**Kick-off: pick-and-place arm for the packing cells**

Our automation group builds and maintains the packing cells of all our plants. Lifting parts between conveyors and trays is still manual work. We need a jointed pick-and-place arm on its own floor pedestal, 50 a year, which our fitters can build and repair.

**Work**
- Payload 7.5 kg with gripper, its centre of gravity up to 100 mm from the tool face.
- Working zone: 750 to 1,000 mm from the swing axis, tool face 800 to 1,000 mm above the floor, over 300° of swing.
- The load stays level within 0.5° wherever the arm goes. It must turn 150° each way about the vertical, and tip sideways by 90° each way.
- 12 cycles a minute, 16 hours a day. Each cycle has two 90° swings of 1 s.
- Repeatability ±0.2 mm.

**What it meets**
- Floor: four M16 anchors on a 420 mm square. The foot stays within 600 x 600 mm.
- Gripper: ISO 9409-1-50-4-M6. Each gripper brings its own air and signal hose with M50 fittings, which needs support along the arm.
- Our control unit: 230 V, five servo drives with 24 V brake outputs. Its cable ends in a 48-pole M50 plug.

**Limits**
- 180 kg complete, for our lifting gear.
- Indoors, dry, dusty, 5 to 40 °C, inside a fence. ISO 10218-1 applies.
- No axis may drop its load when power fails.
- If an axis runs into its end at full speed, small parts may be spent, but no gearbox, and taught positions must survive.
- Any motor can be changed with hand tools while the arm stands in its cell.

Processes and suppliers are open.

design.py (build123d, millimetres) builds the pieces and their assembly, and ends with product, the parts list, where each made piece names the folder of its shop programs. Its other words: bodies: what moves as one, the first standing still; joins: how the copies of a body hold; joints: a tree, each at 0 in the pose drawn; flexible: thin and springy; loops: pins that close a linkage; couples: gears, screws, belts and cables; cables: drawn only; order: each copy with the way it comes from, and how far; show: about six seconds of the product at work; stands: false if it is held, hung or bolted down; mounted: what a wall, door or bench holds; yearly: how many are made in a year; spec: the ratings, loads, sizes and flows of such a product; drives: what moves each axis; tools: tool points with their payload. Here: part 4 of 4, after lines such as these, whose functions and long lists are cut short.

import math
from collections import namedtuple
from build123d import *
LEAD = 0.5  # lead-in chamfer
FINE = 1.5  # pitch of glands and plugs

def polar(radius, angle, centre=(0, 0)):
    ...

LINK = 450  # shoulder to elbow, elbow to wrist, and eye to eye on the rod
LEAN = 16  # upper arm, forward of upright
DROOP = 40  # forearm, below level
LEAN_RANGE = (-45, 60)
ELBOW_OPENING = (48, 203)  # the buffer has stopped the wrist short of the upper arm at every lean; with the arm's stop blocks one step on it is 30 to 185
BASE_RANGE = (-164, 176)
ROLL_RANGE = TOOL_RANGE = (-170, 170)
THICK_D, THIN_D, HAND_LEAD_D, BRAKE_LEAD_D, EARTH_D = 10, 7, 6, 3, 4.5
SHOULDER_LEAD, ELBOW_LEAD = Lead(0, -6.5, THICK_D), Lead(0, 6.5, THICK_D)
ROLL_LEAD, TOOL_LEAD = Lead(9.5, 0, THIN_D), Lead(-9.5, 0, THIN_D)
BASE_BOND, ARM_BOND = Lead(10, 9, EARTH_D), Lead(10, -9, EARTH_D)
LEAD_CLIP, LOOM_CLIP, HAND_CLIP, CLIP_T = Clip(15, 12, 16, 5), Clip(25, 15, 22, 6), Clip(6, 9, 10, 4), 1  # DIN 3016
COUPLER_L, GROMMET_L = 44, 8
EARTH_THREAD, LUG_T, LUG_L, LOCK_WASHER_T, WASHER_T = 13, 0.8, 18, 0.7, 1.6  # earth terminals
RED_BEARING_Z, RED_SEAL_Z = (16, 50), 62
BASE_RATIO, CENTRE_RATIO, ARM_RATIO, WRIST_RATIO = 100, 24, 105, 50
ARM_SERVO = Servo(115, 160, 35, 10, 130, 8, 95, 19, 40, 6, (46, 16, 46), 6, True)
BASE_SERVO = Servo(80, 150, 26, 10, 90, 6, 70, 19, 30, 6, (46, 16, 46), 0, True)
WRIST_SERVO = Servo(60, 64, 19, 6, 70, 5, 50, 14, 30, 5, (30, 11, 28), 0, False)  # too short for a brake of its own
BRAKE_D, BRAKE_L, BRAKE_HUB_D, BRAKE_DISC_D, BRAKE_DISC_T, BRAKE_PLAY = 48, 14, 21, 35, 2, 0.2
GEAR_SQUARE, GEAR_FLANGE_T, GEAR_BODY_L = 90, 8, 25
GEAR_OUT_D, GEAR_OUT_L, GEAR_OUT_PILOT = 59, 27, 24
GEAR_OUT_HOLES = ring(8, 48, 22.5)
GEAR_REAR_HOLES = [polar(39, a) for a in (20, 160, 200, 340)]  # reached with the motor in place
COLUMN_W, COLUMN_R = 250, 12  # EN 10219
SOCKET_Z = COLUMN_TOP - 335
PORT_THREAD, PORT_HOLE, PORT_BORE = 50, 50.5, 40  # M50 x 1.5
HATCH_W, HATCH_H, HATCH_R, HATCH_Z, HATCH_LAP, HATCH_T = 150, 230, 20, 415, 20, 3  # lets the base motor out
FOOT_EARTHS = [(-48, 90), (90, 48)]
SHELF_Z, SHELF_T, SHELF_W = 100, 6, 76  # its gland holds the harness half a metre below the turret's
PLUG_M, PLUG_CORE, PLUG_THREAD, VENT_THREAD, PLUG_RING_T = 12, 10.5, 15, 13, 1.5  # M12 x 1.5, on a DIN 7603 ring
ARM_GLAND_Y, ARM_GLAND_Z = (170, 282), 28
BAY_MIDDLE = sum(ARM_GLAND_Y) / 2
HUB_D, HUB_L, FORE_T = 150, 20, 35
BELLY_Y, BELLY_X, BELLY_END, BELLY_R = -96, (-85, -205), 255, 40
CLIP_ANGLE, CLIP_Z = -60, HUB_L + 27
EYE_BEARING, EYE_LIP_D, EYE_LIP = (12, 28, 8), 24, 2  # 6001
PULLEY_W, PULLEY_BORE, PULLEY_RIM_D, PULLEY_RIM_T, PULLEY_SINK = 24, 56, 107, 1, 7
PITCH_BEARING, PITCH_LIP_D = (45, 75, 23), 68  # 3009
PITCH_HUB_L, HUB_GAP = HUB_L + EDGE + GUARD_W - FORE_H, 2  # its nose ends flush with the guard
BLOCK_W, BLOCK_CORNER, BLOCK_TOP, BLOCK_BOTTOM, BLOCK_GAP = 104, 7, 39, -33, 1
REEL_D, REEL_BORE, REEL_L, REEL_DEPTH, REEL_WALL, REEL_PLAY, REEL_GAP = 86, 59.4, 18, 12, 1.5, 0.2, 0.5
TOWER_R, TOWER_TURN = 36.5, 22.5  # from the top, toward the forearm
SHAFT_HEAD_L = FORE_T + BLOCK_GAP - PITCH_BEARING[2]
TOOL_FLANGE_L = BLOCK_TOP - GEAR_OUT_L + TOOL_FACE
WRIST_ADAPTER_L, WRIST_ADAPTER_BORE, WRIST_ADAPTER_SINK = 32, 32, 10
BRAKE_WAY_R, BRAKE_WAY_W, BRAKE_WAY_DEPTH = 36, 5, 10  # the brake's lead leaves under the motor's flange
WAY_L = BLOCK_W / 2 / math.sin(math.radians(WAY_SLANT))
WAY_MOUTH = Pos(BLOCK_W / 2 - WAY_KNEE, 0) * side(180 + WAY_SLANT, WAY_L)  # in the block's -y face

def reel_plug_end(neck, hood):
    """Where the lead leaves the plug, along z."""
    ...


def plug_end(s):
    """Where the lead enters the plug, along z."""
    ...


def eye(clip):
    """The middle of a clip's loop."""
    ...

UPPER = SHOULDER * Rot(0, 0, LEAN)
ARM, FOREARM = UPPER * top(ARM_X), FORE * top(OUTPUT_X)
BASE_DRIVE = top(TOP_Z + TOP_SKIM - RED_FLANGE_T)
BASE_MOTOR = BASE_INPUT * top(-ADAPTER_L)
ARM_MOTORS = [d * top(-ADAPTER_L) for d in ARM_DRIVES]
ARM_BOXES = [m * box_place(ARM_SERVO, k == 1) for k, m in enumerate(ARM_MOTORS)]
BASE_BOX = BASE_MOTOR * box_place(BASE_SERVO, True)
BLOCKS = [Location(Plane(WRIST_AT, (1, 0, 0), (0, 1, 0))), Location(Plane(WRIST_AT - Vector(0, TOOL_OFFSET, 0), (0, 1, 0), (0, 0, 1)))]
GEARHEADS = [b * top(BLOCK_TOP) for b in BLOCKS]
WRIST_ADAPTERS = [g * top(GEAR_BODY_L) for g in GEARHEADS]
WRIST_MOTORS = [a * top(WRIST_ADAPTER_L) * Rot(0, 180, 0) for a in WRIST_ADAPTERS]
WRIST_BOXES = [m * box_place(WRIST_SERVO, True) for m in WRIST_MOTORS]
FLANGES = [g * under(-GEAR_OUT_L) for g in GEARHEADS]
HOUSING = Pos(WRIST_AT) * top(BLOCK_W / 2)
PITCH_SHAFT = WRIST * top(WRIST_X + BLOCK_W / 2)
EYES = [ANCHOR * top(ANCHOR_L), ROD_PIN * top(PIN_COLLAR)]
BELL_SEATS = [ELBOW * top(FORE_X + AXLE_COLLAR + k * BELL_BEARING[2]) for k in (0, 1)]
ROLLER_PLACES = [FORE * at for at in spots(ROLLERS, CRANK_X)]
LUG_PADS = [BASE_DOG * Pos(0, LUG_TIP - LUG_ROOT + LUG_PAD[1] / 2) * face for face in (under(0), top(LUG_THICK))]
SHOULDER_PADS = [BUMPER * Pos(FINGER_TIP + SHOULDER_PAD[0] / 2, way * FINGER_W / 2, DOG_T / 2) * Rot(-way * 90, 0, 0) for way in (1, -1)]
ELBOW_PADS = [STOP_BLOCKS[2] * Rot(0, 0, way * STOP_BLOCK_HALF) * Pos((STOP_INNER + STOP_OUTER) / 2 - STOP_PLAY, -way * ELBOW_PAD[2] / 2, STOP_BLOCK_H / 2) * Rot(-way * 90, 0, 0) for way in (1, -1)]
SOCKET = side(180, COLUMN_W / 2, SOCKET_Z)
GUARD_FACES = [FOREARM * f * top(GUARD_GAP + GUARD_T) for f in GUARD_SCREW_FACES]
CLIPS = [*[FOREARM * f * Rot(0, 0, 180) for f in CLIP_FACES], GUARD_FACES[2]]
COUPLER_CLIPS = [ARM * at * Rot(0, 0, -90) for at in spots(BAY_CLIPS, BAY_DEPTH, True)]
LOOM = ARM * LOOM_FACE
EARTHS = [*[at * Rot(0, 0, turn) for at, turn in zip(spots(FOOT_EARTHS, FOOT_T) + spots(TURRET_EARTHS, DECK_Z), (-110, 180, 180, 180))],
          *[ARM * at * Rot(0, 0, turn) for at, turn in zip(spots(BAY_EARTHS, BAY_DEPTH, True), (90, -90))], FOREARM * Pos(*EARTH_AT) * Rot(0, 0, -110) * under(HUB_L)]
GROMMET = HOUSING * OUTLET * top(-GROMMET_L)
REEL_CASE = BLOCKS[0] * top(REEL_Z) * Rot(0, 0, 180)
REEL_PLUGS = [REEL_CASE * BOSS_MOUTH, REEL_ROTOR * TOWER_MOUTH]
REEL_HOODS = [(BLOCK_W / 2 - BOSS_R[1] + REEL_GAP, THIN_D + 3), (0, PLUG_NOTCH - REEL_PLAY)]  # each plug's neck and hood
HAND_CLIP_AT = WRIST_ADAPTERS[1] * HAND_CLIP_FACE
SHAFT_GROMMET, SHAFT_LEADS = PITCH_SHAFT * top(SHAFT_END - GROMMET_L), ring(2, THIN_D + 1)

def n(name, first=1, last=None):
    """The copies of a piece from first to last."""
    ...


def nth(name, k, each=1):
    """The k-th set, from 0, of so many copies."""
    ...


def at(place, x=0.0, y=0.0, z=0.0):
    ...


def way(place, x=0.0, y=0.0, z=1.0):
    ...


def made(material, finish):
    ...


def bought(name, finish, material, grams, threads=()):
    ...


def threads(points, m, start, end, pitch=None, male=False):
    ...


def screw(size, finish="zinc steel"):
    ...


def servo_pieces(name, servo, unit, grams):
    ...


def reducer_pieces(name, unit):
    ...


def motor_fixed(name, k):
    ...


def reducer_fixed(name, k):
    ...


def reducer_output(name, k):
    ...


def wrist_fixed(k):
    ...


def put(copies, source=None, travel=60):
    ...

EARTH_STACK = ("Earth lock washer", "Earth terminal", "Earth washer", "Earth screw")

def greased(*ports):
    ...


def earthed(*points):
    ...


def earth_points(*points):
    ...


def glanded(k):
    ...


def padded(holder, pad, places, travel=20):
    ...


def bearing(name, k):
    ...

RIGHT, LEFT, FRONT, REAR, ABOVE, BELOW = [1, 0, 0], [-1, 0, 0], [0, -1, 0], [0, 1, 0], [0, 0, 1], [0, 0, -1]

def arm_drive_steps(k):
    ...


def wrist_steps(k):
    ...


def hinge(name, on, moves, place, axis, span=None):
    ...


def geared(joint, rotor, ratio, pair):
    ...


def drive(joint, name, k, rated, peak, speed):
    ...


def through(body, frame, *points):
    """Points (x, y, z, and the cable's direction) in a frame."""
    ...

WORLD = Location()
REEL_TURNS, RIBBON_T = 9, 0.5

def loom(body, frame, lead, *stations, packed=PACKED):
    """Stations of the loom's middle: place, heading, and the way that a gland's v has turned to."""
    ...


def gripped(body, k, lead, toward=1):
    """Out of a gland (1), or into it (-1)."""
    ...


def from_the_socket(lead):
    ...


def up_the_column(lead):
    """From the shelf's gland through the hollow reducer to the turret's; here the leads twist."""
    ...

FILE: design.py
def to_the_turret(lead):
    return from_the_socket(lead) + loom("pedestal", WORLD, lead, ((-88, 0, SHELF_Z - 8), BELOW, REAR), ((-44, 0, SHELF_Z - 52), RIGHT, REAR), packed=1) + up_the_column(lead)


def round_the_shoulder(lead, start=0):
    """The loop lies behind the shoulder motor, and enters the loom clip along the axis."""
    free = (loom("turret", WORLD, lead, ((-44, 2, 716), (-1, 0, 0.12), REAR), ((-110, -4, 724), (-1, -0.3, 0.25), REAR))
            + loom("upper arm", UPPER, lead, ((134, -30, -148), (-0.45, 0.9, 0), (0.9, 0.45, 0.2)), ((116, 17, -88), (-0.05, 0.12, 1), (0.5, 1, 0))))
    return free[start:] + loom("upper arm", LOOM * eye(LOOM_CLIP), lead, *[((end * LOOM_CLIP.width / 2, 0, 0), RIGHT, FRONT) for end in (-1, 1)])


def into_the_arm(lead):
    return loom("upper arm", ARM, lead, ((134, 46, 49), (0.6, 0.8, 0), BELOW), ((163, 130, 35), (0.05, 1, -0.2), BELOW)) + gripped("upper arm", 2, lead, -1)


def through_the_bay(lead, toward, x, z):
    """From the lower gland's hole into the bay (-1), or from the bay into the upper gland's (1)."""
    return through("upper arm", ARM, (x, ARM_GLAND_Y[toward > 0] - toward * lead.u, z, toward, 0, 0))


def coupled(k, toward):
    """At a coupler: arriving (-1) or leaving (1)."""
    return through("upper arm", COUPLER_CLIPS[k] * eye(LEAD_CLIP), (toward * COUPLER_L / 2, 0, 0, 1, 0, 0))


def to_the_coupler(lead, k):
    return to_the_turret(lead) + round_the_shoulder(lead) + into_the_arm(lead) + through_the_bay(lead, -1, 64 - 24 * k, ARM_GLAND_Z + 2) + coupled(k, -1)


def clipped(clip, across, up=0.0, toward=1):
    return through("forearm", clip * eye(LEAD_CLIP), *[(toward * end * LEAD_CLIP.width / 2, across, up, toward, 0, 0) for end in (-1, 1)])


def round_the_elbow(lead):
    """The loop is long enough to follow the first clip under the elbow, to the arm's front."""
    return gripped("upper arm", 3, lead) + loom("upper arm", ARM, lead, ((218, 300, 78), (0.7, 0.45, 0.7), (0, 0.8, -0.5)), ((250, 400, 140), (-0.3, 1, 0.15), (-1, 0, 0)),
                                                ((160, 452, 116), (-1, -0.2, -0.25), FRONT), packed=0.6)


def into_the_block(z, swing=1.5):
    """From the hollow shaft, swinging wide round the knee, and out of the block's top."""
    return (through("wrist", BLOCKS[0], (BLOCK_W / 2 + 9 + swing / 2, swing, z, -1, 0, 0))
            + through("wrist", BLOCKS[0] * WAY_MOUTH, *[(0, z, depth, 0, 0, 1) for depth in (15 - swing - WAY_L, 0)]))


def to_the_wrist(lead, k):
    """From the coupler round the elbow, through three clips under the forearm, round the guard and through the hollow pitch shaft."""
    across = math.copysign(THIN_D / 2, lead.u)
    return (coupled(k, 1) + through_the_bay(lead, 1, 64 - 24 * k, ARM_GLAND_Z + 2) + round_the_elbow(lead) + clipped(CLIPS[0], across, 1) + clipped(CLIPS[1], across)
            + through("forearm", FOREARM, (BELLY_X[1], BELLY_Y - 7, CLIP_Z - across - 10, -1, 0.15, 0.2)) + clipped(CLIPS[2], -across, toward=-1)
            + loom("forearm", FOREARM, lead, ((-366, -98, 108), (-0.5, -0.1, 0.85), (0, -1, 0)), ((-422, -46, 200), (-0.6, 0.8, 0.05), (-0.8, -0.6, 0)), packed=0.4)
            + through("wrist", SHAFT_GROMMET, (across, 0, PITCH_HUB_L + GROMMET_L, 0, 0, -1), *[(*SHAFT_LEADS[k], z, 0, 0, -1) for z in (GROMMET_L, 0)]) + into_the_block(across))


def clock_spring():
    """In its cassette, from the case's wall to the rotor's sleeve."""
    outer, inner = REEL_D / 2 - REEL_WALL - RIBBON_T, REEL_BORE / 2 + REEL_WALL + RIBBON_T
    sweep, steps = 360 * REEL_TURNS - TOWER_TURN, 8 * REEL_TURNS
    places = [(outer + (inner - outer) * k / steps, 90 - sweep * k / steps) for k in range(steps + 1)]
    return [p for k, (r, a) in enumerate(places) for p in through("wrist" if k < steps else "hand", REEL_CASE, (*polar(r, a), -REEL_L / 2, *polar(1, a - 90), 0))]


def reeled(body, k, toward):
    """At a plug of the clock spring: arriving (-1) or leaving (1)."""
    return through(body, REEL_PLUGS[k] * reel_plug_end(*REEL_HOODS[k]), (0, 0, 0, 0, 0, toward))


def brake_lead(body, k):
    """Out of the adapter's slot, and up the motor's side into its plug."""
    floor, bend = WRIST_ADAPTER_L - BRAKE_WAY_DEPTH + BRAKE_LEAD_D / 2 + LEAD, 3 * BRAKE_LEAD_D + LEAD
    return cable(BRAKE_LEAD_D, through(body, WRIST_ADAPTERS[k], (BRAKE_D / 2, 0, floor, 1, 0, 0), (BRAKE_D / 2 + bend, 0, floor + bend, 0, 0, 1)),
                 through(body, WRIST_BOXES[k] * plug_end(WRIST_SERVO), (0, WRIST_SERVO.box[2] / 4 + 2, BRAKE_LEAD_D, 0, -1, 0.6)))


def plugged(body, box, servo):
    return through(body, box * plug_end(servo), (0, 0, 0, 0, 0, 1))


def crimped(body, k, toward):
    """At an earth terminal: arriving (-1) or leaving (1)."""
    return through(body, EARTHS[k], (LUG_L, 0, LOCK_WASHER_T + (EARTH_D + 1) / 2, toward, 0, 0))


def cable(d, *runs, finish="black rubber"):
    return {"d": d, "finish": finish, "through": [p for run in runs for p in run]}


def earth_wire(*runs):
    return cable(EARTH_D, *runs, finish="#6f9a2a plastic")


CABLES = [
    cable(8, through("pedestal", SOCKET, (-8, 14, -16, 0, 0, -1)), through("pedestal", WORLD, (-50, 36, SOCKET_Z + 70, 0, 0.2, 1)), plugged("pedestal", BASE_BOX, BASE_SERVO)),
    cable(THICK_D, to_the_turret(SHOULDER_LEAD), round_the_shoulder(SHOULDER_LEAD),
          through("upper arm", ARM, (112, -25, 53, -0.05, -1, 0), (104, -64, 12, -0.2, 0, -1), (86, -26, -70, -0.15, 0.55, -1), (76, 34, -148, -0.2, 0.7, -0.8)), plugged("upper arm", ARM_BOXES[0], ARM_SERVO)),
    cable(THICK_D, to_the_turret(ELBOW_LEAD), round_the_shoulder(ELBOW_LEAD), into_the_arm(ELBOW_LEAD), through_the_bay(ELBOW_LEAD, -1, 66, ARM_GLAND_Z - ELBOW_LEAD.v),
          through("upper arm", ARM, (11, BAY_MIDDLE, 24, 0, 1, 0)), through_the_bay(ELBOW_LEAD, 1, 66, ARM_GLAND_Z - ELBOW_LEAD.v), gripped("upper arm", 3, ELBOW_LEAD),
          through("upper arm", UPPER, (168, 335, 14, 0, 1, 0.1), (132, 425, 0, -0.5, 0.5, -0.7), (92, 412, -110, -0.1, -0.25, -1)), plugged("upper arm", ARM_BOXES[1], ARM_SERVO)),
    cable(THIN_D, to_the_coupler(ROLL_LEAD, 0)),
    cable(THIN_D, to_the_coupler(TOOL_LEAD, 1)),
    cable(THIN_D, to_the_wrist(ROLL_LEAD, 0), through("wrist", HOUSING, (15, 34, 30, 0, 1, 0.1), (5, 88, 39, -0.2, 1, 0)), through("wrist", GROMMET, (0, 0, 0, 0, 0, 1), (0, 0, GROMMET_L, 0, 0, 1)),
          through("wrist", HOUSING, (35, 133, -36, 0.1, 0.6, -1)), plugged("wrist", WRIST_BOXES[0], WRIST_SERVO)),
    cable(THIN_D, to_the_wrist(TOOL_LEAD, 1), through("wrist", HOUSING, (9, 2, 31, -0.3, 0.4, 0.87), (2, 30, 51, -0.15, 1, 0), (0, 53, 28, 0, 0, -1), (0, 30, 5.5, 0, -1, 0)), reeled("wrist", 0, -1)),
    cable(RIBBON_T, clock_spring(), finish="#c8a050 plastic"),
    cable(HAND_LEAD_D, reeled("hand", 1, 1), through("hand", HAND_CLIP_AT * eye(HAND_CLIP), *[(end * HAND_CLIP.width / 2, 0, 0, -1, 0, 0) for end in (1, -1)]),
          through("hand", BLOCKS[1], (36, -2, 146, 0, 1, 0)), plugged("hand", WRIST_BOXES[1], WRIST_SERVO)),
    brake_lead("wrist", 0), brake_lead("hand", 1),
    earth_wire(from_the_socket(BASE_BOND), through("pedestal", WORLD, (-72, 40, 60, 0.1, 0.3, -1)), crimped("pedestal", 0, -1)),
    earth_wire(crimped("pedestal", 1, 1), through("pedestal", WORLD, (20, 20, 50, -0.4, -0.4, 1)), up_the_column(BASE_BOND),
               through("turret", WORLD, (8, 28, 690, -0.2, 1, 0), (-6, 56, 670, -0.1, 0.5, -1)), crimped("turret", 2, -1)),
    earth_wire(crimped("turret", 3, 1), through("turret", WORLD, (-72, 56, 682, 0, -0.4, 1), (-78, 16, 734, -0.5, -0.8, 0.3)), round_the_shoulder(ARM_BOND, 2), into_the_arm(ARM_BOND),
               through_the_bay(ARM_BOND, -1, 72, ARM_GLAND_Z - ARM_BOND.v), crimped("upper arm", 4, -1)),
    earth_wire(crimped("upper arm", 5, 1), through_the_bay(ARM_BOND, 1, 72, ARM_GLAND_Z - ARM_BOND.v), round_the_elbow(ARM_BOND), clipped(CLIPS[0], 0, -4.8),
               through("forearm", FOREARM, (-24, -93, CLIP_Z - 16, -1, -0.3, -0.2), (-112, -108, HUB_L - 6, -0.9, 0.45, -0.2)), crimped("forearm", 6, -1)),
]

HOLLOW_REDUCER = "hollow cycloidal reducer with main bearings and a centre gear on two ball bearings, size 40, 100:1, 412 Nm"
REDUCER = "cycloidal reducer with main bearings, size 40, 105:1, 412 Nm"
GEARHEAD = "strain wave reducer with crossed roller bearing and Oldham coupling, size 20, 50:1, 25 Nm"
BRAKE = "flat spring-applied holding brake 48 x 14, 24 V 7 W, 0.6 Nm, keyed hub for a 14 mm shaft"
REEL = "sealed clock spring cassette 59 x 86 x 18 with two keyed sockets, 9 cores, 600 V, 5 A, 1.4 turns, made to order"
ROLLER = "eccentric toothed idler 22-8M for a 21 mm belt, with sealed ball bearing"
SILVER, GREY, BLACK, BLACK_STEEL, PAD = "aluminium", "#c4c4c6 paint", "#1a1a1c paint", "blackened steel", "#1c1c1e plastic"
MADE = {
    "Foot plate": made("mild steel S235", GREY), "Column": made("mild steel S235", GREY), "Column flange": made("mild steel S235", GREY),
    "Hatch cover": made("mild steel S235", GREY), "Top plate": made("mild steel S235", BLACK), "Base motor plate": made("aluminium 6061-T6", SILVER),
    "Turret base": made("mild steel S235", BLACK), "Turret upright": made("mild steel S235", BLACK), "Turret rib": made("mild steel S235", BLACK),
    "Upper arm": made("aluminium 6061-T6", SILVER), "Arm cover": made("aluminium 5052-H32", BLACK), "Motor adapter": made("aluminium 6061-T6", SILVER),
    "Forearm": made("aluminium 6061-T6", SILVER), "Conduit post": made("aluminium 6061-T6", SILVER),
    "Guard band": made("aluminium 5052-H32", GREY), "Guard plate": made("aluminium 5052-H32", GREY),
    "Cable shelf": made("mild steel S235", GREY), "Shoulder dog": made("structural steel S355", BLACK_STEEL),
    "Shoulder bumper": made("mild steel S235", BLACK_STEEL), "Base dog": made("mild steel S235", BLACK_STEEL),  # these two are meant to yield, the bumper at 355 MPa at the most, by its plate's certificate
    "Elbow stop": made("aluminium 6061-T6", SILVER), "Base pad": made("TPU", PAD), "Shoulder pad": made("TPU", PAD), "Elbow pad": made("TPU", PAD),  # 95 Shore A
    "Link rod": made("aluminium 7075-T6", SILVER), "Bell crank": made("aluminium 7075-T6", SILVER), "Pitch hub": made("aluminium 7075-T6", SILVER), "Roller spacer": made("aluminium 6061-T6", SILVER),
    "Rod pin": made("steel C45", BLACK_STEEL), "Anchor pin": made("steel C45", BLACK_STEEL), "Elbow axle": made("steel C45", BLACK_STEEL), "Axle washer": made("steel C45", BLACK_STEEL),
    "Pin washer": made("steel C45", BLACK_STEEL), "Pitch shaft": made("steel C45", BLACK_STEEL), "Bearing retainer": made("stainless steel 304", "stainless steel"),
    "Wrist block": made("aluminium 6061-T6", SILVER), "Tool block": made("aluminium 6061-T6", SILVER), "Wrist adapter": made("aluminium 6061-T6", SILVER),
    "Roll flange": made("aluminium 7075-T6", SILVER), "Tool flange": made("aluminium 7075-T6", SILVER), "Cable housing": made("PA12", "#202022 plastic"),
}
OPENING = 90 + LEAN - DROOP

product = {
    "name": "Five-and-a-half axis pick-and-place arm, 7.5 kg",
    "yearly": 50,
    "pieces": {
        **{name: {"folder": name.lower().replace(" ", "_"), **how} for name, how in MADE.items()},
        **reducer_pieces("Base reducer", HOLLOW_REDUCER), **reducer_pieces("Reducer", REDUCER),
        "Base centre gear": bought(HOLLOW_REDUCER, "steel", "steel", 520), "Base pinion": bought(HOLLOW_REDUCER, "steel", "steel", 130),
        "Centre bearing inner": bought(HOLLOW_REDUCER, "steel", "bearing steel", 15), "Centre bearing outer": bought(HOLLOW_REDUCER, "steel", "bearing steel", 25),
        "Reducer input gear": bought(REDUCER, "steel", "steel", 190),
        "Gearhead case": bought(GEARHEAD, "#5c5c5e paint", "steel", 850, threads(GEAR_REAR_HOLES, 5, GEAR_BODY_L, GEAR_BODY_L - 11)),
        "Gearhead bearing": bought(GEARHEAD, "steel", "bearing steel", 160), "Wave generator": bought(GEARHEAD, "steel", "steel", 210),
        "Flexspline": bought(GEARHEAD, "steel", "steel", 520, threads(GEAR_OUT_HOLES, 5, -GEAR_OUT_L, 12 - GEAR_OUT_L)),
        **servo_pieces("Base", BASE_SERVO, "AC servo motor 230 V 750 W, 2.4 Nm, 80 mm frame, with 24 V brake, absolute encoder and thermal protector", 3400),
        **servo_pieces("Arm", ARM_SERVO, "AC servo motor 230 V 1500 W, 4.8 Nm, 115 mm frame, with 24 V brake of at least 6.2 Nm, absolute encoder and thermal protector", 5800),
        **servo_pieces("Wrist", WRIST_SERVO, "AC servo motor 230 V 200 W, 0.64 Nm, 60 mm frame, without brake, with absolute encoder and thermal protector", 800),
        "Wrist brake": bought(BRAKE, "zinc steel", "steel", 120), "Wrist brake disc": bought(BRAKE, BLACK_STEEL, "steel", 25),
        "Clock spring case": bought(REEL, "black plastic", "PA6", 35), "Clock spring rotor": bought(REEL, "black plastic", "PA6", 30),
        "Clock spring plug": bought("keyed angled plug with crimp contacts and cable clamp, 9 pole, 7 A", "black plastic", "PA6", 6),
        "Hand plug": bought("keyed flat angled plug, moulded onto its lead, 9 pole, 7 A", "black plastic", "PA6", 4),
        "Motor plug": bought("keyed hybrid motor plug with crimp contacts, 9 pole, 30 A", "black plastic", "PA6", 25),
        "Wrist motor plug": bought("keyed angled hybrid motor plug with crimp contacts and cable clamp, 9 pole, 7 A", "black plastic", "PA6", 14),
        "Lead coupler": bought("keyed inline plug and socket, 15 mm, 9 pole, 7 A", "black plastic", "PA6", 18),
        "Base socket": bought("keyed panel socket M50, 48 pole, 13 A, 22 A peak", "#262628 plastic", "PA6", 160, threads([(0, 0)], PORT_THREAD, 0, -16, FINE, True)),
        "Conduit port": bought("straight conduit fitting M50", "#262628 plastic", "PA6", 90, threads([(0, 0)], PORT_THREAD, 0, -16, FINE, True)),
        "Lock nut": bought("lock nut M50 x 1.5", "black plastic", "PA6", 12, threads([(0, 0)], PORT_THREAD, 0, 8, FINE)),
        "Port bung": bought("blanking plug 40 x 8", "black rubber", "rubber EPDM", 12),
        "Cable gland": bought("split multi-hole cable gland with two-screw flange, for a 36 mm hole", "black plastic", "PA6", 40),
        "Cable clip": bought("rubber-lined P-clip DIN 3016, 15 x 12", BLACK_STEEL, "steel", 7), "Loom clip": bought("rubber-lined P-clip DIN 3016, 25 x 15", BLACK_STEEL, "steel", 14),
        "Lead grommet": bought("split cable grommet 16 x 8 for one 7 mm cable", "black rubber", "rubber EPDM", 2),
        "Shaft grommet": bought("split cable grommet 18 x 8 for two 7 mm cables", "black rubber", "rubber EPDM", 2),
        "Hand clip": bought("rubber-lined P-clip DIN 3016, 6 x 9", BLACK_STEEL, "steel", 2),
        "Hub bush": bought("flanged bush 15 x 18 x 17", "black plastic", "acetal (POM)", 2),
        "Pulley": bought("hard-anodised timing pulley 40-8M for a 21 mm belt, one flange, bore 56 H7, drilled to order", SILVER, "aluminium", 320),
        "Belt": bought("endless polyurethane timing belt with carbon cords, 8MGT-1224-21", "#2a2a2c plastic", "TPU", 120),
        "Roller hub": bought(ROLLER, "zinc steel", "steel", 110), "Tension roller": bought(ROLLER, SILVER, "aluminium", 80),
        "Earth terminal": bought("tinned ring terminal M6 for one 4 mm2 wire", "zinc steel", "copper", 3), "Earth lock washer": bought("toothed lock washer DIN 6798 M6", "zinc steel", "spring steel", 0.4),
        "Plug ring": bought("sealing ring DIN 7603 12 x 16 x 1.5", "copper", "copper", 1), "Gear seal washer": bought("sealing ring DIN 7603 5 x 9 x 1", "copper", "copper", 0.4),
        "Eye circlip": {**bought("circlip DIN 472 28 x 1.2", BLACK_STEEL, "spring steel", 2), "flexible": True},
        "Bell circlip": {**bought("circlip DIN 472 47 x 1.75", BLACK_STEEL, "spring steel", 7), "flexible": True},
        "Wrist seal": bought("shaft seal 26 x 37 x 7", "black rubber", "rubber FKM", 6), "Wrist O-ring": {"bought": "ORING 66x1.5", "finish": "black rubber", "material": "rubber NBR"},
        "Grease plug": bought("screw plug DIN 908 M12 x 1.5", "zinc steel", "steel", 14, threads([(0, 0)], PLUG_M, 0, -12, FINE, True)),
        "Input seal": bought("shaft seal 30 x 42 x 7", "black rubber", "rubber FKM", 8), "Tube seal": bought("shaft seal 40 x 52 x 7", "black rubber", "rubber FKM", 10),
        "O-ring": {"bought": "ORING 120x2", "finish": "black rubber", "material": "rubber NBR"}, "Vent O-ring": {"bought": "ORING 14x2", "finish": "black rubber", "material": "rubber NBR"},
        "Eye bearing inner": {"bought": "BEARING 6001"}, "Eye bearing outer": {"bought": "BEARING 6001"},
        "Bell bearing inner": {"bought": "BEARING 6005"}, "Bell bearing outer": {"bought": "BEARING 6005"},
        "Pitch bearing inner": bought("double-row angular contact ball bearing 3009-2RS, 45 x 75 x 23", "steel", "bearing steel", 120),
        "Pitch bearing outer": bought("double-row angular contact ball bearing 3009-2RS, 45 x 75 x 23", "steel", "bearing steel", 220),
        **{name: bought("hardened diamond locating pin, shank 8 p6 x 10, head 8 e7 x 8", "steel", "bearing steel", 6) for name in ("Output dowel", "Upright diamond pin", "Base dog diamond pin")},
        **{name: bought("hardened diamond locating pin, shank 6 p6 x 10, head 6 e7 x 8", "steel", "bearing steel", 3) for name in ("Pulley dowel", "Hub dowel")},
        "Upright dowel": {"bought": "ISO2338 8x20"}, "Base dog dowel": {"bought": "ISO2338 8x20"}, "Bumper dowel": bought("slotted spring pin ISO 8752 12 x 35, 52 kN in shear", "blackened steel", "spring steel", 19),
        **{name: bought("slotted spring pin ISO 8752 10 x 24, 35 kN in shear", "blackened steel", "spring steel", 9) for name in ("Dog dowel", "Elbow stop dowel")},
        "Base dog screw": screw("ISO4762 M10x35"), "Wrist brake screw": screw("ISO4762 M3x16"), "Hand clip screw": screw("ISO7380 M4x6"), "Arm motor washer": screw("ISO7089 M8"),
        "Block dowel": bought("hardened diamond locating pin, shank 4 p6 x 6, head 4 e7 x 6", "steel", "bearing steel", 1), "Hatch screw": screw("ISO7380 M5x8"),
        "Earth washer": bought("large washer ISO 7093 M6", "zinc steel", "steel", 3),
        "Corner screw": screw("ISO10642 M12x30"), "Stop screw": screw("ISO4762 M12x30"), "Base case screw": screw("ISO4762 M6x30", BLACK_STEEL),
        "Case screw": screw("ISO4762 M6x35", BLACK_STEEL), "Adapter screw": screw("ISO4762 M6x40", BLACK_STEEL), "Base motor screw": screw("ISO4762 M6x20"),
        "Output screw": screw("ISO4762 M8x30"), "Arm motor screw": screw("ISO4762 M8x25"), "Cover screw": screw("ISO7380 M5x12"),
        "Post screw": screw("ISO4762 M8x55", BLACK_STEEL), "Earth screw": screw("ISO4762 M6x12"), "Guard screw": screw("ISO7380 M5x10"), "Axle screw": screw("ISO10642 M8x80"),
        "Anchor screw": screw("ISO10642 M6x70"), "Pin screw": screw("ISO10642 M6x30"), "Retainer screw": screw("ISO7380 M5x12"), "Hub screw": screw("ISO4762 M6x60"),
        "Block screw": screw("ISO4762 M5x20", BLACK_STEEL), "Gearhead screw": screw("ISO4762 M8x20"), "Wrist adapter screw": screw("ISO4762 M5x30"),
        "Wrist motor screw": screw("ISO4762 M5x16"), "Flange screw": screw("ISO4762 M5x60", BLACK_STEEL), "Housing screw": screw("ISO4762 M4x20"),
        "Pinion screw": screw("ISO4762 M5x16"), "Input gear screw": screw("ISO4762 M5x25"), "Wave generator screw": screw("ISO4762 M5x20"),
        "Top plate screw": screw("ISO4762 M8x20"), "Upright screw": screw("ISO4762 M10x25"), "Rib foot screw": screw("ISO4762 M6x25"), "Rib side screw": screw("ISO4762 M6x30"),
        "Bumper screw": screw("ISO4762 M10x30"), "Dog screw": screw("ISO10642 M8x30", BLACK_STEEL), "Elbow stop screw": screw("ISO4762 M8x35"),
        "Gland screw": screw("ISO4762 M5x16"), "Loom screw": screw("ISO7380 M6x12"), "Coupler screw": screw("ISO7380 M5x10"),
        "Pulley screw": screw("ISO4762 M6x30"), "Roller screw": screw("ISO4762 M8x60"), "Gauge screw": screw("ISO4762 M5x8"),
    },
    "bodies": {
        "pedestal": n("Foot plate"),
        "turret": n("Turret base") + n("Turret upright") + n("Turret rib") + n("Upright dowel") + n("Upright diamond pin") + n("Upright screw", 1, 4) + n("Rib foot screw", 1, 2) + n("Rib side screw", 1, 2)
        + reducer_output("Base reducer", 0) + n("Centre bearing outer", 2) + reducer_output("Reducer", 0) + n("Output screw", 1, 24) + n("Output dowel", 1, 2)
        + n("Vent O-ring") + n("Plug ring", 7) + n("Grease plug", 7) + n("Base pad", 1, 2) + n("Shoulder bumper") + n("Shoulder pad", 1, 2) + n("Bumper screw", 1, 3)
        + n("Bumper dowel", 1, 2) + n("Base dog") + n("Base dog dowel") + n("Base dog diamond pin") + n("Base dog screw", 1, 4)
        + n("Cable gland", 2) + n("Gland screw", 3, 4) + n("Anchor pin") + n("Anchor screw") + n("Pin washer") + n("Eye bearing inner") + earth_points(2, 3),
        "upper arm": n("Upper arm") + n("Shoulder dog") + n("Dog screw", 1, 9) + n("Dog dowel", 1, 2) + n("Elbow stop", 1, 2) + n("Elbow stop screw", 1, 4) + n("Elbow stop dowel", 1, 4)
        + n("Arm cover") + n("Cover screw", 1, 6) + n("Conduit port", 1, 2) + n("Port bung", 1, 2) + n("Lock nut", 2, 3) + n("Cable gland", 3, 4) + n("Gland screw", 5, 8)
        + n("Loom clip") + n("Loom screw") + n("Cable clip", 4, 5) + n("Coupler screw", 1, 2) + n("Lead coupler", 1, 2) + earth_points(4, 5)
        + reducer_fixed("Reducer", 0) + reducer_fixed("Reducer", 1) + motor_fixed("Arm", 0) + motor_fixed("Arm", 1) + n("Case screw", 1, 32) + n("Motor adapter", 1, 2)
        + n("Input seal", 2, 3) + n("O-ring", 2, 3) + n("Grease plug", 3, 6) + n("Plug ring", 3, 6) + n("Adapter screw", 5, 12) + n("Arm motor washer", 1, 8) + n("Arm motor screw", 1, 8) + n("Motor plug", 2, 3),
        "forearm": n("Forearm") + reducer_output("Reducer", 1) + n("Output screw", 25, 36) + n("Output dowel", 3) + n("Conduit post") + n("Post screw") + earth_points(6)
        + n("Elbow stop", 3) + n("Elbow stop screw", 5, 6) + n("Elbow stop dowel", 5, 6) + n("Elbow pad", 1, 2) + n("Belt") + n("Roller spacer", 1, 2) + n("Roller hub", 1, 2) + n("Roller screw", 1, 2)
        + n("Guard band") + n("Guard plate") + n("Guard screw", 1, 6) + n("Cable clip", 1, 3) + n("Elbow axle") + n("Axle washer") + n("Axle screw") + n("Bell bearing inner", 1, 2)
        + n("Pitch bearing outer") + n("Bearing retainer") + n("Retainer screw", 1, 6),
        "bell crank": n("Bell crank") + n("Bell bearing outer", 1, 2) + n("Bell circlip") + n("Rod pin") + n("Pin screw") + n("Pin washer", 2) + n("Eye bearing inner", 2)
        + n("Pulley") + n("Pulley dowel") + n("Pulley screw", 1, 4),
        "lower rod": n("Link rod") + n("Eye bearing outer", 1, 2) + n("Eye circlip", 1, 2),
        "upper roller": n("Tension roller"),
        "lower roller": n("Tension roller", 2),
        "wrist": wrist_fixed(0) + n("Pitch shaft") + n("Pitch bearing inner") + n("Pitch hub") + n("Hub dowel") + n("Hub screw", 1, 4) + n("Hub bush") + n("Shaft grommet")
        + n("Pulley", 2) + n("Pulley dowel", 2) + n("Pulley screw", 5, 8) + n("Cable housing") + n("Housing screw", 1, 2) + n("Lead grommet") + n("Block dowel")
        + n("Clock spring case") + n("Clock spring plug"),
        "hand": wrist_fixed(1) + n("Flexspline") + n("Roll flange") + n("Flange screw", 1, 8) + n("Block dowel", 2) + n("Clock spring rotor") + n("Hand plug") + n("Hand clip") + n("Hand clip screw"),
        "tool": n("Tool flange") + n("Flexspline", 2) + n("Flange screw", 9, 16),
        "centre gear": n("Base centre gear") + n("Centre bearing inner", 1, 2),
        "base rotor": n("Base motor rotor") + n("Base pinion") + n("Pinion screw") + n("Gear seal washer"),
        "shoulder rotor": n("Arm motor rotor") + n("Reducer input gear") + n("Input gear screw") + n("Gear seal washer", 2),
        "elbow rotor": n("Arm motor rotor", 2) + n("Reducer input gear", 2) + n("Input gear screw", 2) + n("Gear seal washer", 3),
        "roll rotor": n("Wrist motor rotor") + n("Wave generator") + n("Wave generator screw") + n("Gear seal washer", 4) + n("Wrist brake disc"),
        "tool rotor": n("Wrist motor rotor", 2) + n("Wave generator", 2) + n("Wave generator screw", 2) + n("Gear seal washer", 5) + n("Wrist brake disc", 2),
    },

    "joins": [
        # MIG fillets on the pedestal, a TIG corner seam on the guard. All screws but the earth screws are set with medium threadlocker.
        ["Column-1", "Foot plate-1", "weld"], ["Cable shelf-1", "Column-1", "weld"], ["Column flange-1", "Column-1", "weld"], ["Guard plate-1", "Guard band-1", "weld"],
        ["Tube seal-1", "Base motor plate-1", "press"], ["Input seal-1", "Base motor plate-1", "press"], ["Input seal-2", "Motor adapter-1", "press"], ["Input seal-3", "Motor adapter-2", "press"],
        ["Wrist seal-1", "Wrist adapter-1", "press"], ["Wrist seal-2", "Wrist adapter-2", "press"], ["Pitch bearing outer-1", "Forearm-1", "press"],
        ["Lead grommet-1", "Cable housing-1", "press"], ["Shaft grommet-1", "Pitch shaft-1", "press"], ["Hub bush-1", "Pitch hub-1", "press"],
        ["Clock spring plug-1", "Clock spring case-1", "snap"], ["Hand plug-1", "Clock spring rotor-1", "snap"],
        *[[f"Port bung-{k}", f"Conduit port-{k}", "press"] for k in (1, 2)], *[[f"Lead coupler-{k}", f"Cable clip-{k + 3}", "clamp"] for k in (1, 2)],
        # The pads are bonded with polyurethane adhesive, and are only ever pressed onto their seats.
        *[[f"{pad}-{k}", seat, "glue"] for pad, seat in (("Base pad", "Base dog-1"), ("Shoulder pad", "Shoulder bumper-1"), ("Elbow pad", "Elbow stop-3")) for k in (1, 2)],
        # The diamond pins are pressed home with a keyed punch, which sets the way of their lands.
        ["Output dowel-1", "Turret base-1", "press"], ["Output dowel-3", "Forearm-1", "press"], ["Pulley dowel-1", "Bell crank-1", "press"], ["Pulley dowel-2", "Pitch hub-1", "press"],
        *[[pin, "Turret upright-1", "press"] for pin in ("Output dowel-2", "Upright diamond pin-1", "Base dog diamond pin-1")], ["Hub dowel-1", "Pitch shaft-1", "press"],
        ["Block dowel-1", "Pitch shaft-1", "press"], ["Block dowel-2", "Roll flange-1", "press"],
        # The plain dowels are m6 in H7, a light drive fit
        ["Upright dowel-1", "Turret upright-1", "press"], ["Base dog dowel-1", "Turret upright-1", "press"],
        *[[f"{pin}-{k}", seat, "press"] for pin, seat in (("Bumper dowel", "Turret upright-1"), ("Bumper dowel", "Shoulder bumper-1"),
                                                          ("Dog dowel", "Upper arm-1"), ("Dog dowel", "Shoulder dog-1")) for k in (1, 2)],
        *[[pin, seat, "press"] for k, link in enumerate(("Upper arm-1", "Upper arm-1", "Forearm-1")) for pin in nth("Elbow stop dowel", k, 2) for seat in (f"Elbow stop-{k + 1}", link)],
        *[[f"Eye bearing outer-{k}", "Link rod-1", "press"] for k in (1, 2)], *[[f"Bell bearing outer-{k}", "Bell crank-1", "press"] for k in (1, 2)],
        *[[plug, socket, "snap"] for plug, socket in zip(n("Motor plug", 1, 3) + n("Wrist motor plug", 1, 2), n("Base motor socket") + n("Arm motor socket", 1, 2) + n("Wrist motor socket", 1, 2))],
    ],
    # Mastering: a 6 mm pin passes the zero holes of base, shoulder and elbow in turn. A gauge in the hole of each block's gauge screw then bears on
    # the second block's side (roll) or takes a pin in the flange's dowel hole (tool). The controller keeps the links apart where they could meet:
    # the hand rolls freely while the forearm lies within 85 degrees of level, and stays at roll 0 where the forearm is steeper.
    "joints": [
        hinge("base", "pedestal", "turret", at(BASE_DRIVE, z=RED_BEARING_Z[1]), ABOVE, BASE_RANGE),
        hinge("shoulder", "turret", "upper arm", at(ARM, z=RED_BEARING_Z[1]), RIGHT, [a - LEAN for a in LEAN_RANGE]),
        hinge("elbow", "upper arm", "forearm", at(ARM, 0, LINK, RED_BEARING_Z[1]), RIGHT, [OPENING - a for a in ELBOW_OPENING[::-1]]),
        # Pitch, bell crank and rod don't turn all round: they follow shoulder and elbow, whose stops hold them
        hinge("pitch", "forearm", "wrist", at(PITCH_SHAFT, z=SHAFT_HEAD_L + PITCH_BEARING[2] / 2), RIGHT, [DROOP - 90 - a + b for a, b in zip(LEAN_RANGE[::-1], ELBOW_OPENING)]),
        hinge("roll", "wrist", "hand", at(GEARHEADS[0]), FRONT, ROLL_RANGE),
        hinge("tool", "hand", "tool", at(GEARHEADS[1]), BELOW, TOOL_RANGE),
        hinge("bell crank", "forearm", "bell crank", at(BELL_SEATS[1]), RIGHT),
        hinge("lower rod", "turret", "lower rod", at(EYES[0], z=EYE_BEARING[2] / 2), RIGHT),
        *[hinge(name, "forearm", name, at(place, z=PULLEY_W / 2), RIGHT) for name, place in zip(("upper roller", "lower roller"), ROLLER_PLACES)],
        hinge("centre gear", "pedestal", "centre gear", at(BASE_DRIVE), ABOVE),
        hinge("base rotor", "pedestal", "base rotor", at(BASE_MOTOR), ABOVE),
        hinge("shoulder rotor", "upper arm", "shoulder rotor", at(ARM_MOTORS[0]), RIGHT),
        hinge("elbow rotor", "upper arm", "elbow rotor", at(ARM_MOTORS[1]), RIGHT),
        hinge("roll rotor", "wrist", "roll rotor", at(WRIST_MOTORS[0]), FRONT),
        hinge("tool rotor", "hand", "tool rotor", at(WRIST_MOTORS[1]), BELOW),
    ],
    "loops": [{"between": ["lower rod", "bell crank"], "at": at(EYES[1], z=EYE_BEARING[2] / 2), "axis": RIGHT}],
    "couples": [
        *[{"follows": joint, "drive": "bell crank", "between": [wheel, "Pulley-1"], "belt": "Belt-1"}
          for joint, wheel in (("pitch", "Pulley-2"), ("upper roller", "Tension roller-1"), ("lower roller", "Tension roller-2"))],
        geared("base", "centre gear", CENTRE_RATIO, ["Base centre gear-1", "Base reducer crankshaft-1"]),
        geared("centre gear", "base rotor", -BASE_RATIO / CENTRE_RATIO, ["Base pinion-1", "Base centre gear-1"]),
        geared("shoulder", "shoulder rotor", -ARM_RATIO, ["Reducer input gear-1", "Reducer crankshaft-1"]),
        geared("elbow", "elbow rotor", ARM_RATIO, ["Reducer input gear-2", "Reducer crankshaft-4"]),
        geared("roll", "roll rotor", -WRIST_RATIO, ["Wave generator-1", "Flexspline-1"]),
        geared("tool", "tool rotor", -WRIST_RATIO, ["Wave generator-2", "Flexspline-2"]),
    ],
    # motor torque x ratio x 0.8 (0.75 in the wrist); the peaks are the motor's threefold torque or the reducer's limit.
    # The motors are rated at 3000 rpm and reach 4500; shoulder and elbow take 3150 and 3500 at full speed.
    "drives": [drive("base", "Base", 1, 190, 570, 180), drive("shoulder", "Arm", 1, 400, 1000, 180), drive("elbow", "Arm", 2, 400, 1000, 200),
               drive("roll", "Wrist", 1, 24, 56, 360), drive("tool", "Wrist", 2, 24, 56, 360)],
    "tools": [{"on": "Tool flange-1", "at": at(FLANGES[1], z=TOOL_FLANGE_L), "payload_kg": 7.5}],
    # The control unit stands apart (230 V AC behind a 16 A breaker), and its cable plugs into the base socket. Its rails:
    #   325 V DC link, 16 A, behind two contactors that the stop button's two channels drop: feeds the five servo drives
    #   24 V DC, 4 A: each drive's brake output; the brakes fall when the stop button is pressed
    #   10 V DC, 0.25 A from each drive: its motor's absolute encoder, on a shielded pair that also reports the winding's thermal protector
    # One lead runs from the socket to each motor: three phases, earth, brake pair, encoder pair. It is a loom of thin-walled ETFE robot cores
    # under a braid and a polyurethane sleeve, and bears a turn of twist a metre.
    #   drive 1 to the base motor: 4 x 1.0 mm2, 4.5 A rated, 13 A peak, brake 0.4 A; 8 mm
    #   drives 2 and 3 to the shoulder and elbow motors: 4 x 1.5 mm2, 8 A rated, 22 A peak, brakes 0.8 A each; 10 mm
    #   drives 4 and 5 to the roll and tool motors: 4 x 0.5 mm2, 1.6 A rated, 5 A peak, brakes 0.3 A each; 7 mm, parted at a coupler in the arm's bay;
    #     in each motor's plug the brake pair branches off, and a 3 mm lead takes it to the brake in the adapter
    # The tool lead is plugged into the clock spring's cassette, which holds 2 m of 14 x 0.5 flat cable with 1.4 turns of play. From its rotor a fixed 6 mm lead
    # rises behind the tool gearhead, through a clip, to the motor; it stays ahead of the tool block's rear face, and off the side that passes the forearm.
    # Four 4 mm2 earth wires, each lug on a screw of its own, bond pedestal, turret, upper arm and forearm; under each toothed washer the coat is masked.
    # The wrist blocks are bonded through their motors' earth cores.
    # Each moving loop is gripped at both ends: shelf gland to turret gland (510 mm for 170 degrees each way), turret gland to loom clip,
    # upper gland to the forearm's first clip, and its third clip to the grommet in the pitch shaft (380 mm for 130 degrees each way).
    # The leads pass the glands with their plugs on; the wrist leads pass the pitch shaft before their crimped contacts are clicked into the couplers.
    # The two conduit ports and the post are for the hose that brings a gripper its air and signals, which comes with the gripper; bungs close the ports.
    "cables": CABLES,
    "order": [
        put("Foot plate-1"), put("Column-1", ABOVE), put("Cable shelf-1", FRONT, 20), put("Column flange-1", ABOVE),
        put("Base socket-1", LEFT, 40), put("Lock nut-1", RIGHT, 30), *glanded(0),
        *[{"put": nth(name, k), "path": [[0, 0, HATCH_Z], [0, -y, 0], [COLUMN_W, 0, 0]]} for k, (_, y) in enumerate(FOOT_EARTHS) for name in EARTH_STACK],
        {"group": "base drive", "steps": [
            put("Top plate-1"), put(reducer_fixed("Base reducer", 0) + reducer_output("Base reducer", 0) + n("Base centre gear") + bearing("Centre", 1) + bearing("Centre", 2), BELOW, 80),
            put(n("Base case screw", 1, 16), BELOW),
            {"group": "motor plate", "steps": [put("Base motor plate-1"), put("Tube seal-1", ABOVE, 50), put("Input seal-1", BELOW, 30), put("O-ring-1", ABOVE, 20), *greased(0, 1)]},
            put("@motor plate", BELOW, 80), put(n("Adapter screw", 1, 4), BELOW, 70),
            {"group": "base motor", "steps": [put(motor_fixed("Base", 0) + n("Base motor rotor")), put("Base pinion-1", ABOVE, 40), put("Gear seal washer-1", ABOVE, 20), put("Pinion screw-1", ABOVE, 30)]},
            put("@base motor", BELOW), put(n("Base motor screw", 1, 4), BELOW, 180), put("Motor plug-1", way(BASE_BOX, 1, 0, 0), 40)]},
        put("@base drive", ABOVE, 260), put(n("Corner screw", 1, 3) + n("Stop screw") + n("Top plate screw"), ABOVE),
        {"group": "turret", "steps": [
            put("Turret upright-1"), put("Output dowel-2", LEFT, 30), put(["Upright dowel-1", "Upright diamond pin-1"], BELOW, 20), put(["Base dog dowel-1", "Base dog diamond pin-1"], RIGHT, 20),
            {"group": "turret base", "steps": [put("Turret base-1"), put("Output dowel-1", BELOW, 30)]}, put("@turret base", BELOW, 80), put(n("Upright screw", 1, 4), BELOW, 40),
            put("Turret rib-1", ABOVE, 100), put(n("Rib foot screw", 1, 2), BELOW, 40), put(n("Rib side screw", 1, 2), RIGHT, 40), put("Vent O-ring-1", BELOW, 20)]},
        put("@turret", ABOVE, 80), put(n("Output screw", 1, 12), ABOVE), *greased(6), *glanded(1), *earthed(2, 3),
        {"group": "base dog", "steps": padded("Base dog-1", "Base pad", LUG_PADS)}, put("@base dog", RIGHT, 30), put(n("Base dog screw", 1, 4), RIGHT, 40),
        {"group": "upper arm", "steps": [
            put("Upper arm-1"), put(n("Dog dowel", 1, 2), RIGHT, 20), put("Shoulder dog-1", RIGHT, 30), put(n("Dog screw", 1, 9), RIGHT, 40),
            *[step for k in (0, 1) for step in ({"group": f"arm stop {k + 1}", "steps": [put(nth("Elbow stop", k)), put(nth("Elbow stop dowel", k, 2), LEFT, 20)]},
                                                put(f"@arm stop {k + 1}", RIGHT, 30))], put(n("Elbow stop screw", 1, 4), RIGHT, 50),
            *glanded(2), *glanded(3), put("Loom clip-1", way(LOOM), 20), put("Loom screw-1", way(LOOM), 20), *earthed(4, 5),
            *[step for k in (1, 2) for step in ({"group": f"coupler {k}", "steps": [put(f"Lead coupler-{k}"), put(f"Cable clip-{k + 3}", way(COUPLER_CLIPS[0], 1, 0, 0), 35)]},
                                                put(f"@coupler {k}", LEFT, 60), put(f"Coupler screw-{k}", LEFT, 60))],
            {"group": "cover", "steps": [put("Arm cover-1"), put(n("Conduit port", 1, 2), LEFT, 30), put(n("Lock nut", 2, 3), RIGHT, 30), put(n("Port bung", 1, 2), RIGHT, 30)]},
            put("@cover", LEFT, 40), put(n("Cover screw", 1, 6), LEFT, 30), *arm_drive_steps(0), *arm_drive_steps(1)]},
        {"put": ["@upper arm"], "path": [[-15, 0, 0], [0, -300, 0]]}, put(n("Output screw", 13, 24), RIGHT),
        {"group": "bumper", "steps": padded("Shoulder bumper-1", "Shoulder pad", SHOULDER_PADS)}, put("@bumper", ABOVE, 120), put(n("Bumper dowel", 1, 2), RIGHT, 40), put(n("Bumper screw", 1, 3), RIGHT, 40),
        {"group": "forearm", "steps": [
            put("Forearm-1"), put("Output dowel-3", LEFT, 30), put(bearing("Pitch", 1), RIGHT, 40), put("Bearing retainer-1", RIGHT, 20), put(n("Retainer screw", 1, 6), RIGHT, 30),
            {"group": "pitch shaft", "steps": [put("Pitch shaft-1"), put("Hub dowel-1", RIGHT, 30), put("Block dowel-1", LEFT, 20)]}, put("@pitch shaft", LEFT), put("Shaft grommet-1", RIGHT, 30),
            {"group": "pitch hub", "steps": [put("Pitch hub-1"), put("Pulley dowel-2", RIGHT, 20)]}, put("@pitch hub", RIGHT, 30), put(n("Hub screw", 1, 4), RIGHT, 80), put("Hub bush-1", RIGHT, 30),
            {"group": "forearm stop", "steps": [*padded("Elbow stop-3", "Elbow pad", ELBOW_PADS), put(n("Elbow stop dowel", 5, 6), RIGHT, 20)]},
            put("@forearm stop", LEFT, 50), put(n("Elbow stop screw", 5, 6), LEFT, 50),
            put("Conduit post-1", LEFT), put("Post screw-1", LEFT, 80), *earthed(6)]},
        put("@forearm", RIGHT, 100), put(n("Output screw", 25, 36), RIGHT, 80), put("Elbow axle-1", RIGHT, 30), put("Anchor pin-1", RIGHT, 30),
        {"group": "lower linkage", "steps": [
            put("Bell crank-1"), put("Pulley dowel-1", RIGHT, 20), put(bearing("Bell", 1), RIGHT, 40), put(bearing("Bell", 2), RIGHT, 40), put("Bell circlip-1", RIGHT, 20), put("Rod pin-1", LEFT, 20),
            {"group": "lower rod", "steps": [put("Link rod-1"), put(bearing("Eye", 1), LEFT, 20), put(bearing("Eye", 2), LEFT, 20), put(n("Eye circlip", 1, 2), LEFT, 20)]},
            put("@lower rod", LEFT, 30), put("Pin washer-2", LEFT, 20), put("Pin screw-1", LEFT, 40)]},
        put("@lower linkage", RIGHT, 70), put(["Axle washer-1", "Pin washer-1"], RIGHT, 20), put(["Axle screw-1", "Anchor screw-1"], RIGHT, 90),
        # The slack belt slides onto the elbow's pulley, the wrist's pulley slides into it, and the rollers go in last, turned to their slackest.
        put("Pulley-1", RIGHT, 40), put("Belt-1", RIGHT, 40), put("Pulley-2", RIGHT, 40), put(n("Pulley screw", 1, 8), RIGHT, 40),
        put(n("Roller spacer", 1, 2), RIGHT, 70), *[put([f"Roller hub-{k}", f"Tension roller-{k}"], RIGHT, 30) for k in (1, 2)], put(n("Roller screw", 1, 2), RIGHT, 70),
        {"group": "guard", "steps": [put("Guard band-1"), put("Guard plate-1", RIGHT, 20)]},
        put("@guard", RIGHT, 120), put(n("Guard screw", 1, 2), way(GUARD_FACES[0]), 20), put("Guard screw-3", way(GUARD_FACES[3]), 20),
        *[put(copy, way(clip_at), 20) for k, clip_at in enumerate(CLIPS) for copy in (f"Cable clip-{k + 1}", f"Guard screw-{k + 4}")],
        *wrist_steps(0), put("Hand plug-1", FRONT, 20), *wrist_steps(1), put("Hand clip-1", way(HAND_CLIP_AT), 10), put("Hand clip screw-1", way(HAND_CLIP_AT), 10),
        put("Clock spring plug-1", ABOVE, 30),
        {"group": "housing", "steps": [put("Cable housing-1"), put("Lead grommet-1", way(GROMMET), 20)]}, put("@housing", ABOVE, 40), put(n("Housing screw", 1, 2), ABOVE, 80),
        put("Hatch cover-1", RIGHT, 20), put(n("Hatch screw", 1, 6), RIGHT, 20),
    ],
    "show": [
        {"move": {"base": -70, "shoulder": 26, "elbow": -24, "tool": 0}, "seconds": 1.3},
        {"move": {"shoulder": -28, "elbow": -16}, "seconds": 1.1},
        {"move": {"base": 100, "roll": 90, "tool": 170}, "seconds": 1.6},
        {"move": {"shoulder": 30, "elbow": -62, "roll": -85, "tool": -20}, "seconds": 1.4},
        {"move": {"base": 0, "shoulder": 0, "elbow": 0, "roll": 0, "tool": 0}, "seconds": 1.3},
    ],
    # Four M16 floor anchors hold the foot plate, and the robot works inside a fenced cell; both belong to the site.
    "stands": False,
    "mounted": ["Foot plate-1"],
    "spec": {"grams": 160000, "volts": 230, "mates": [["Tool flange-1", "PCD 50"]]},
}
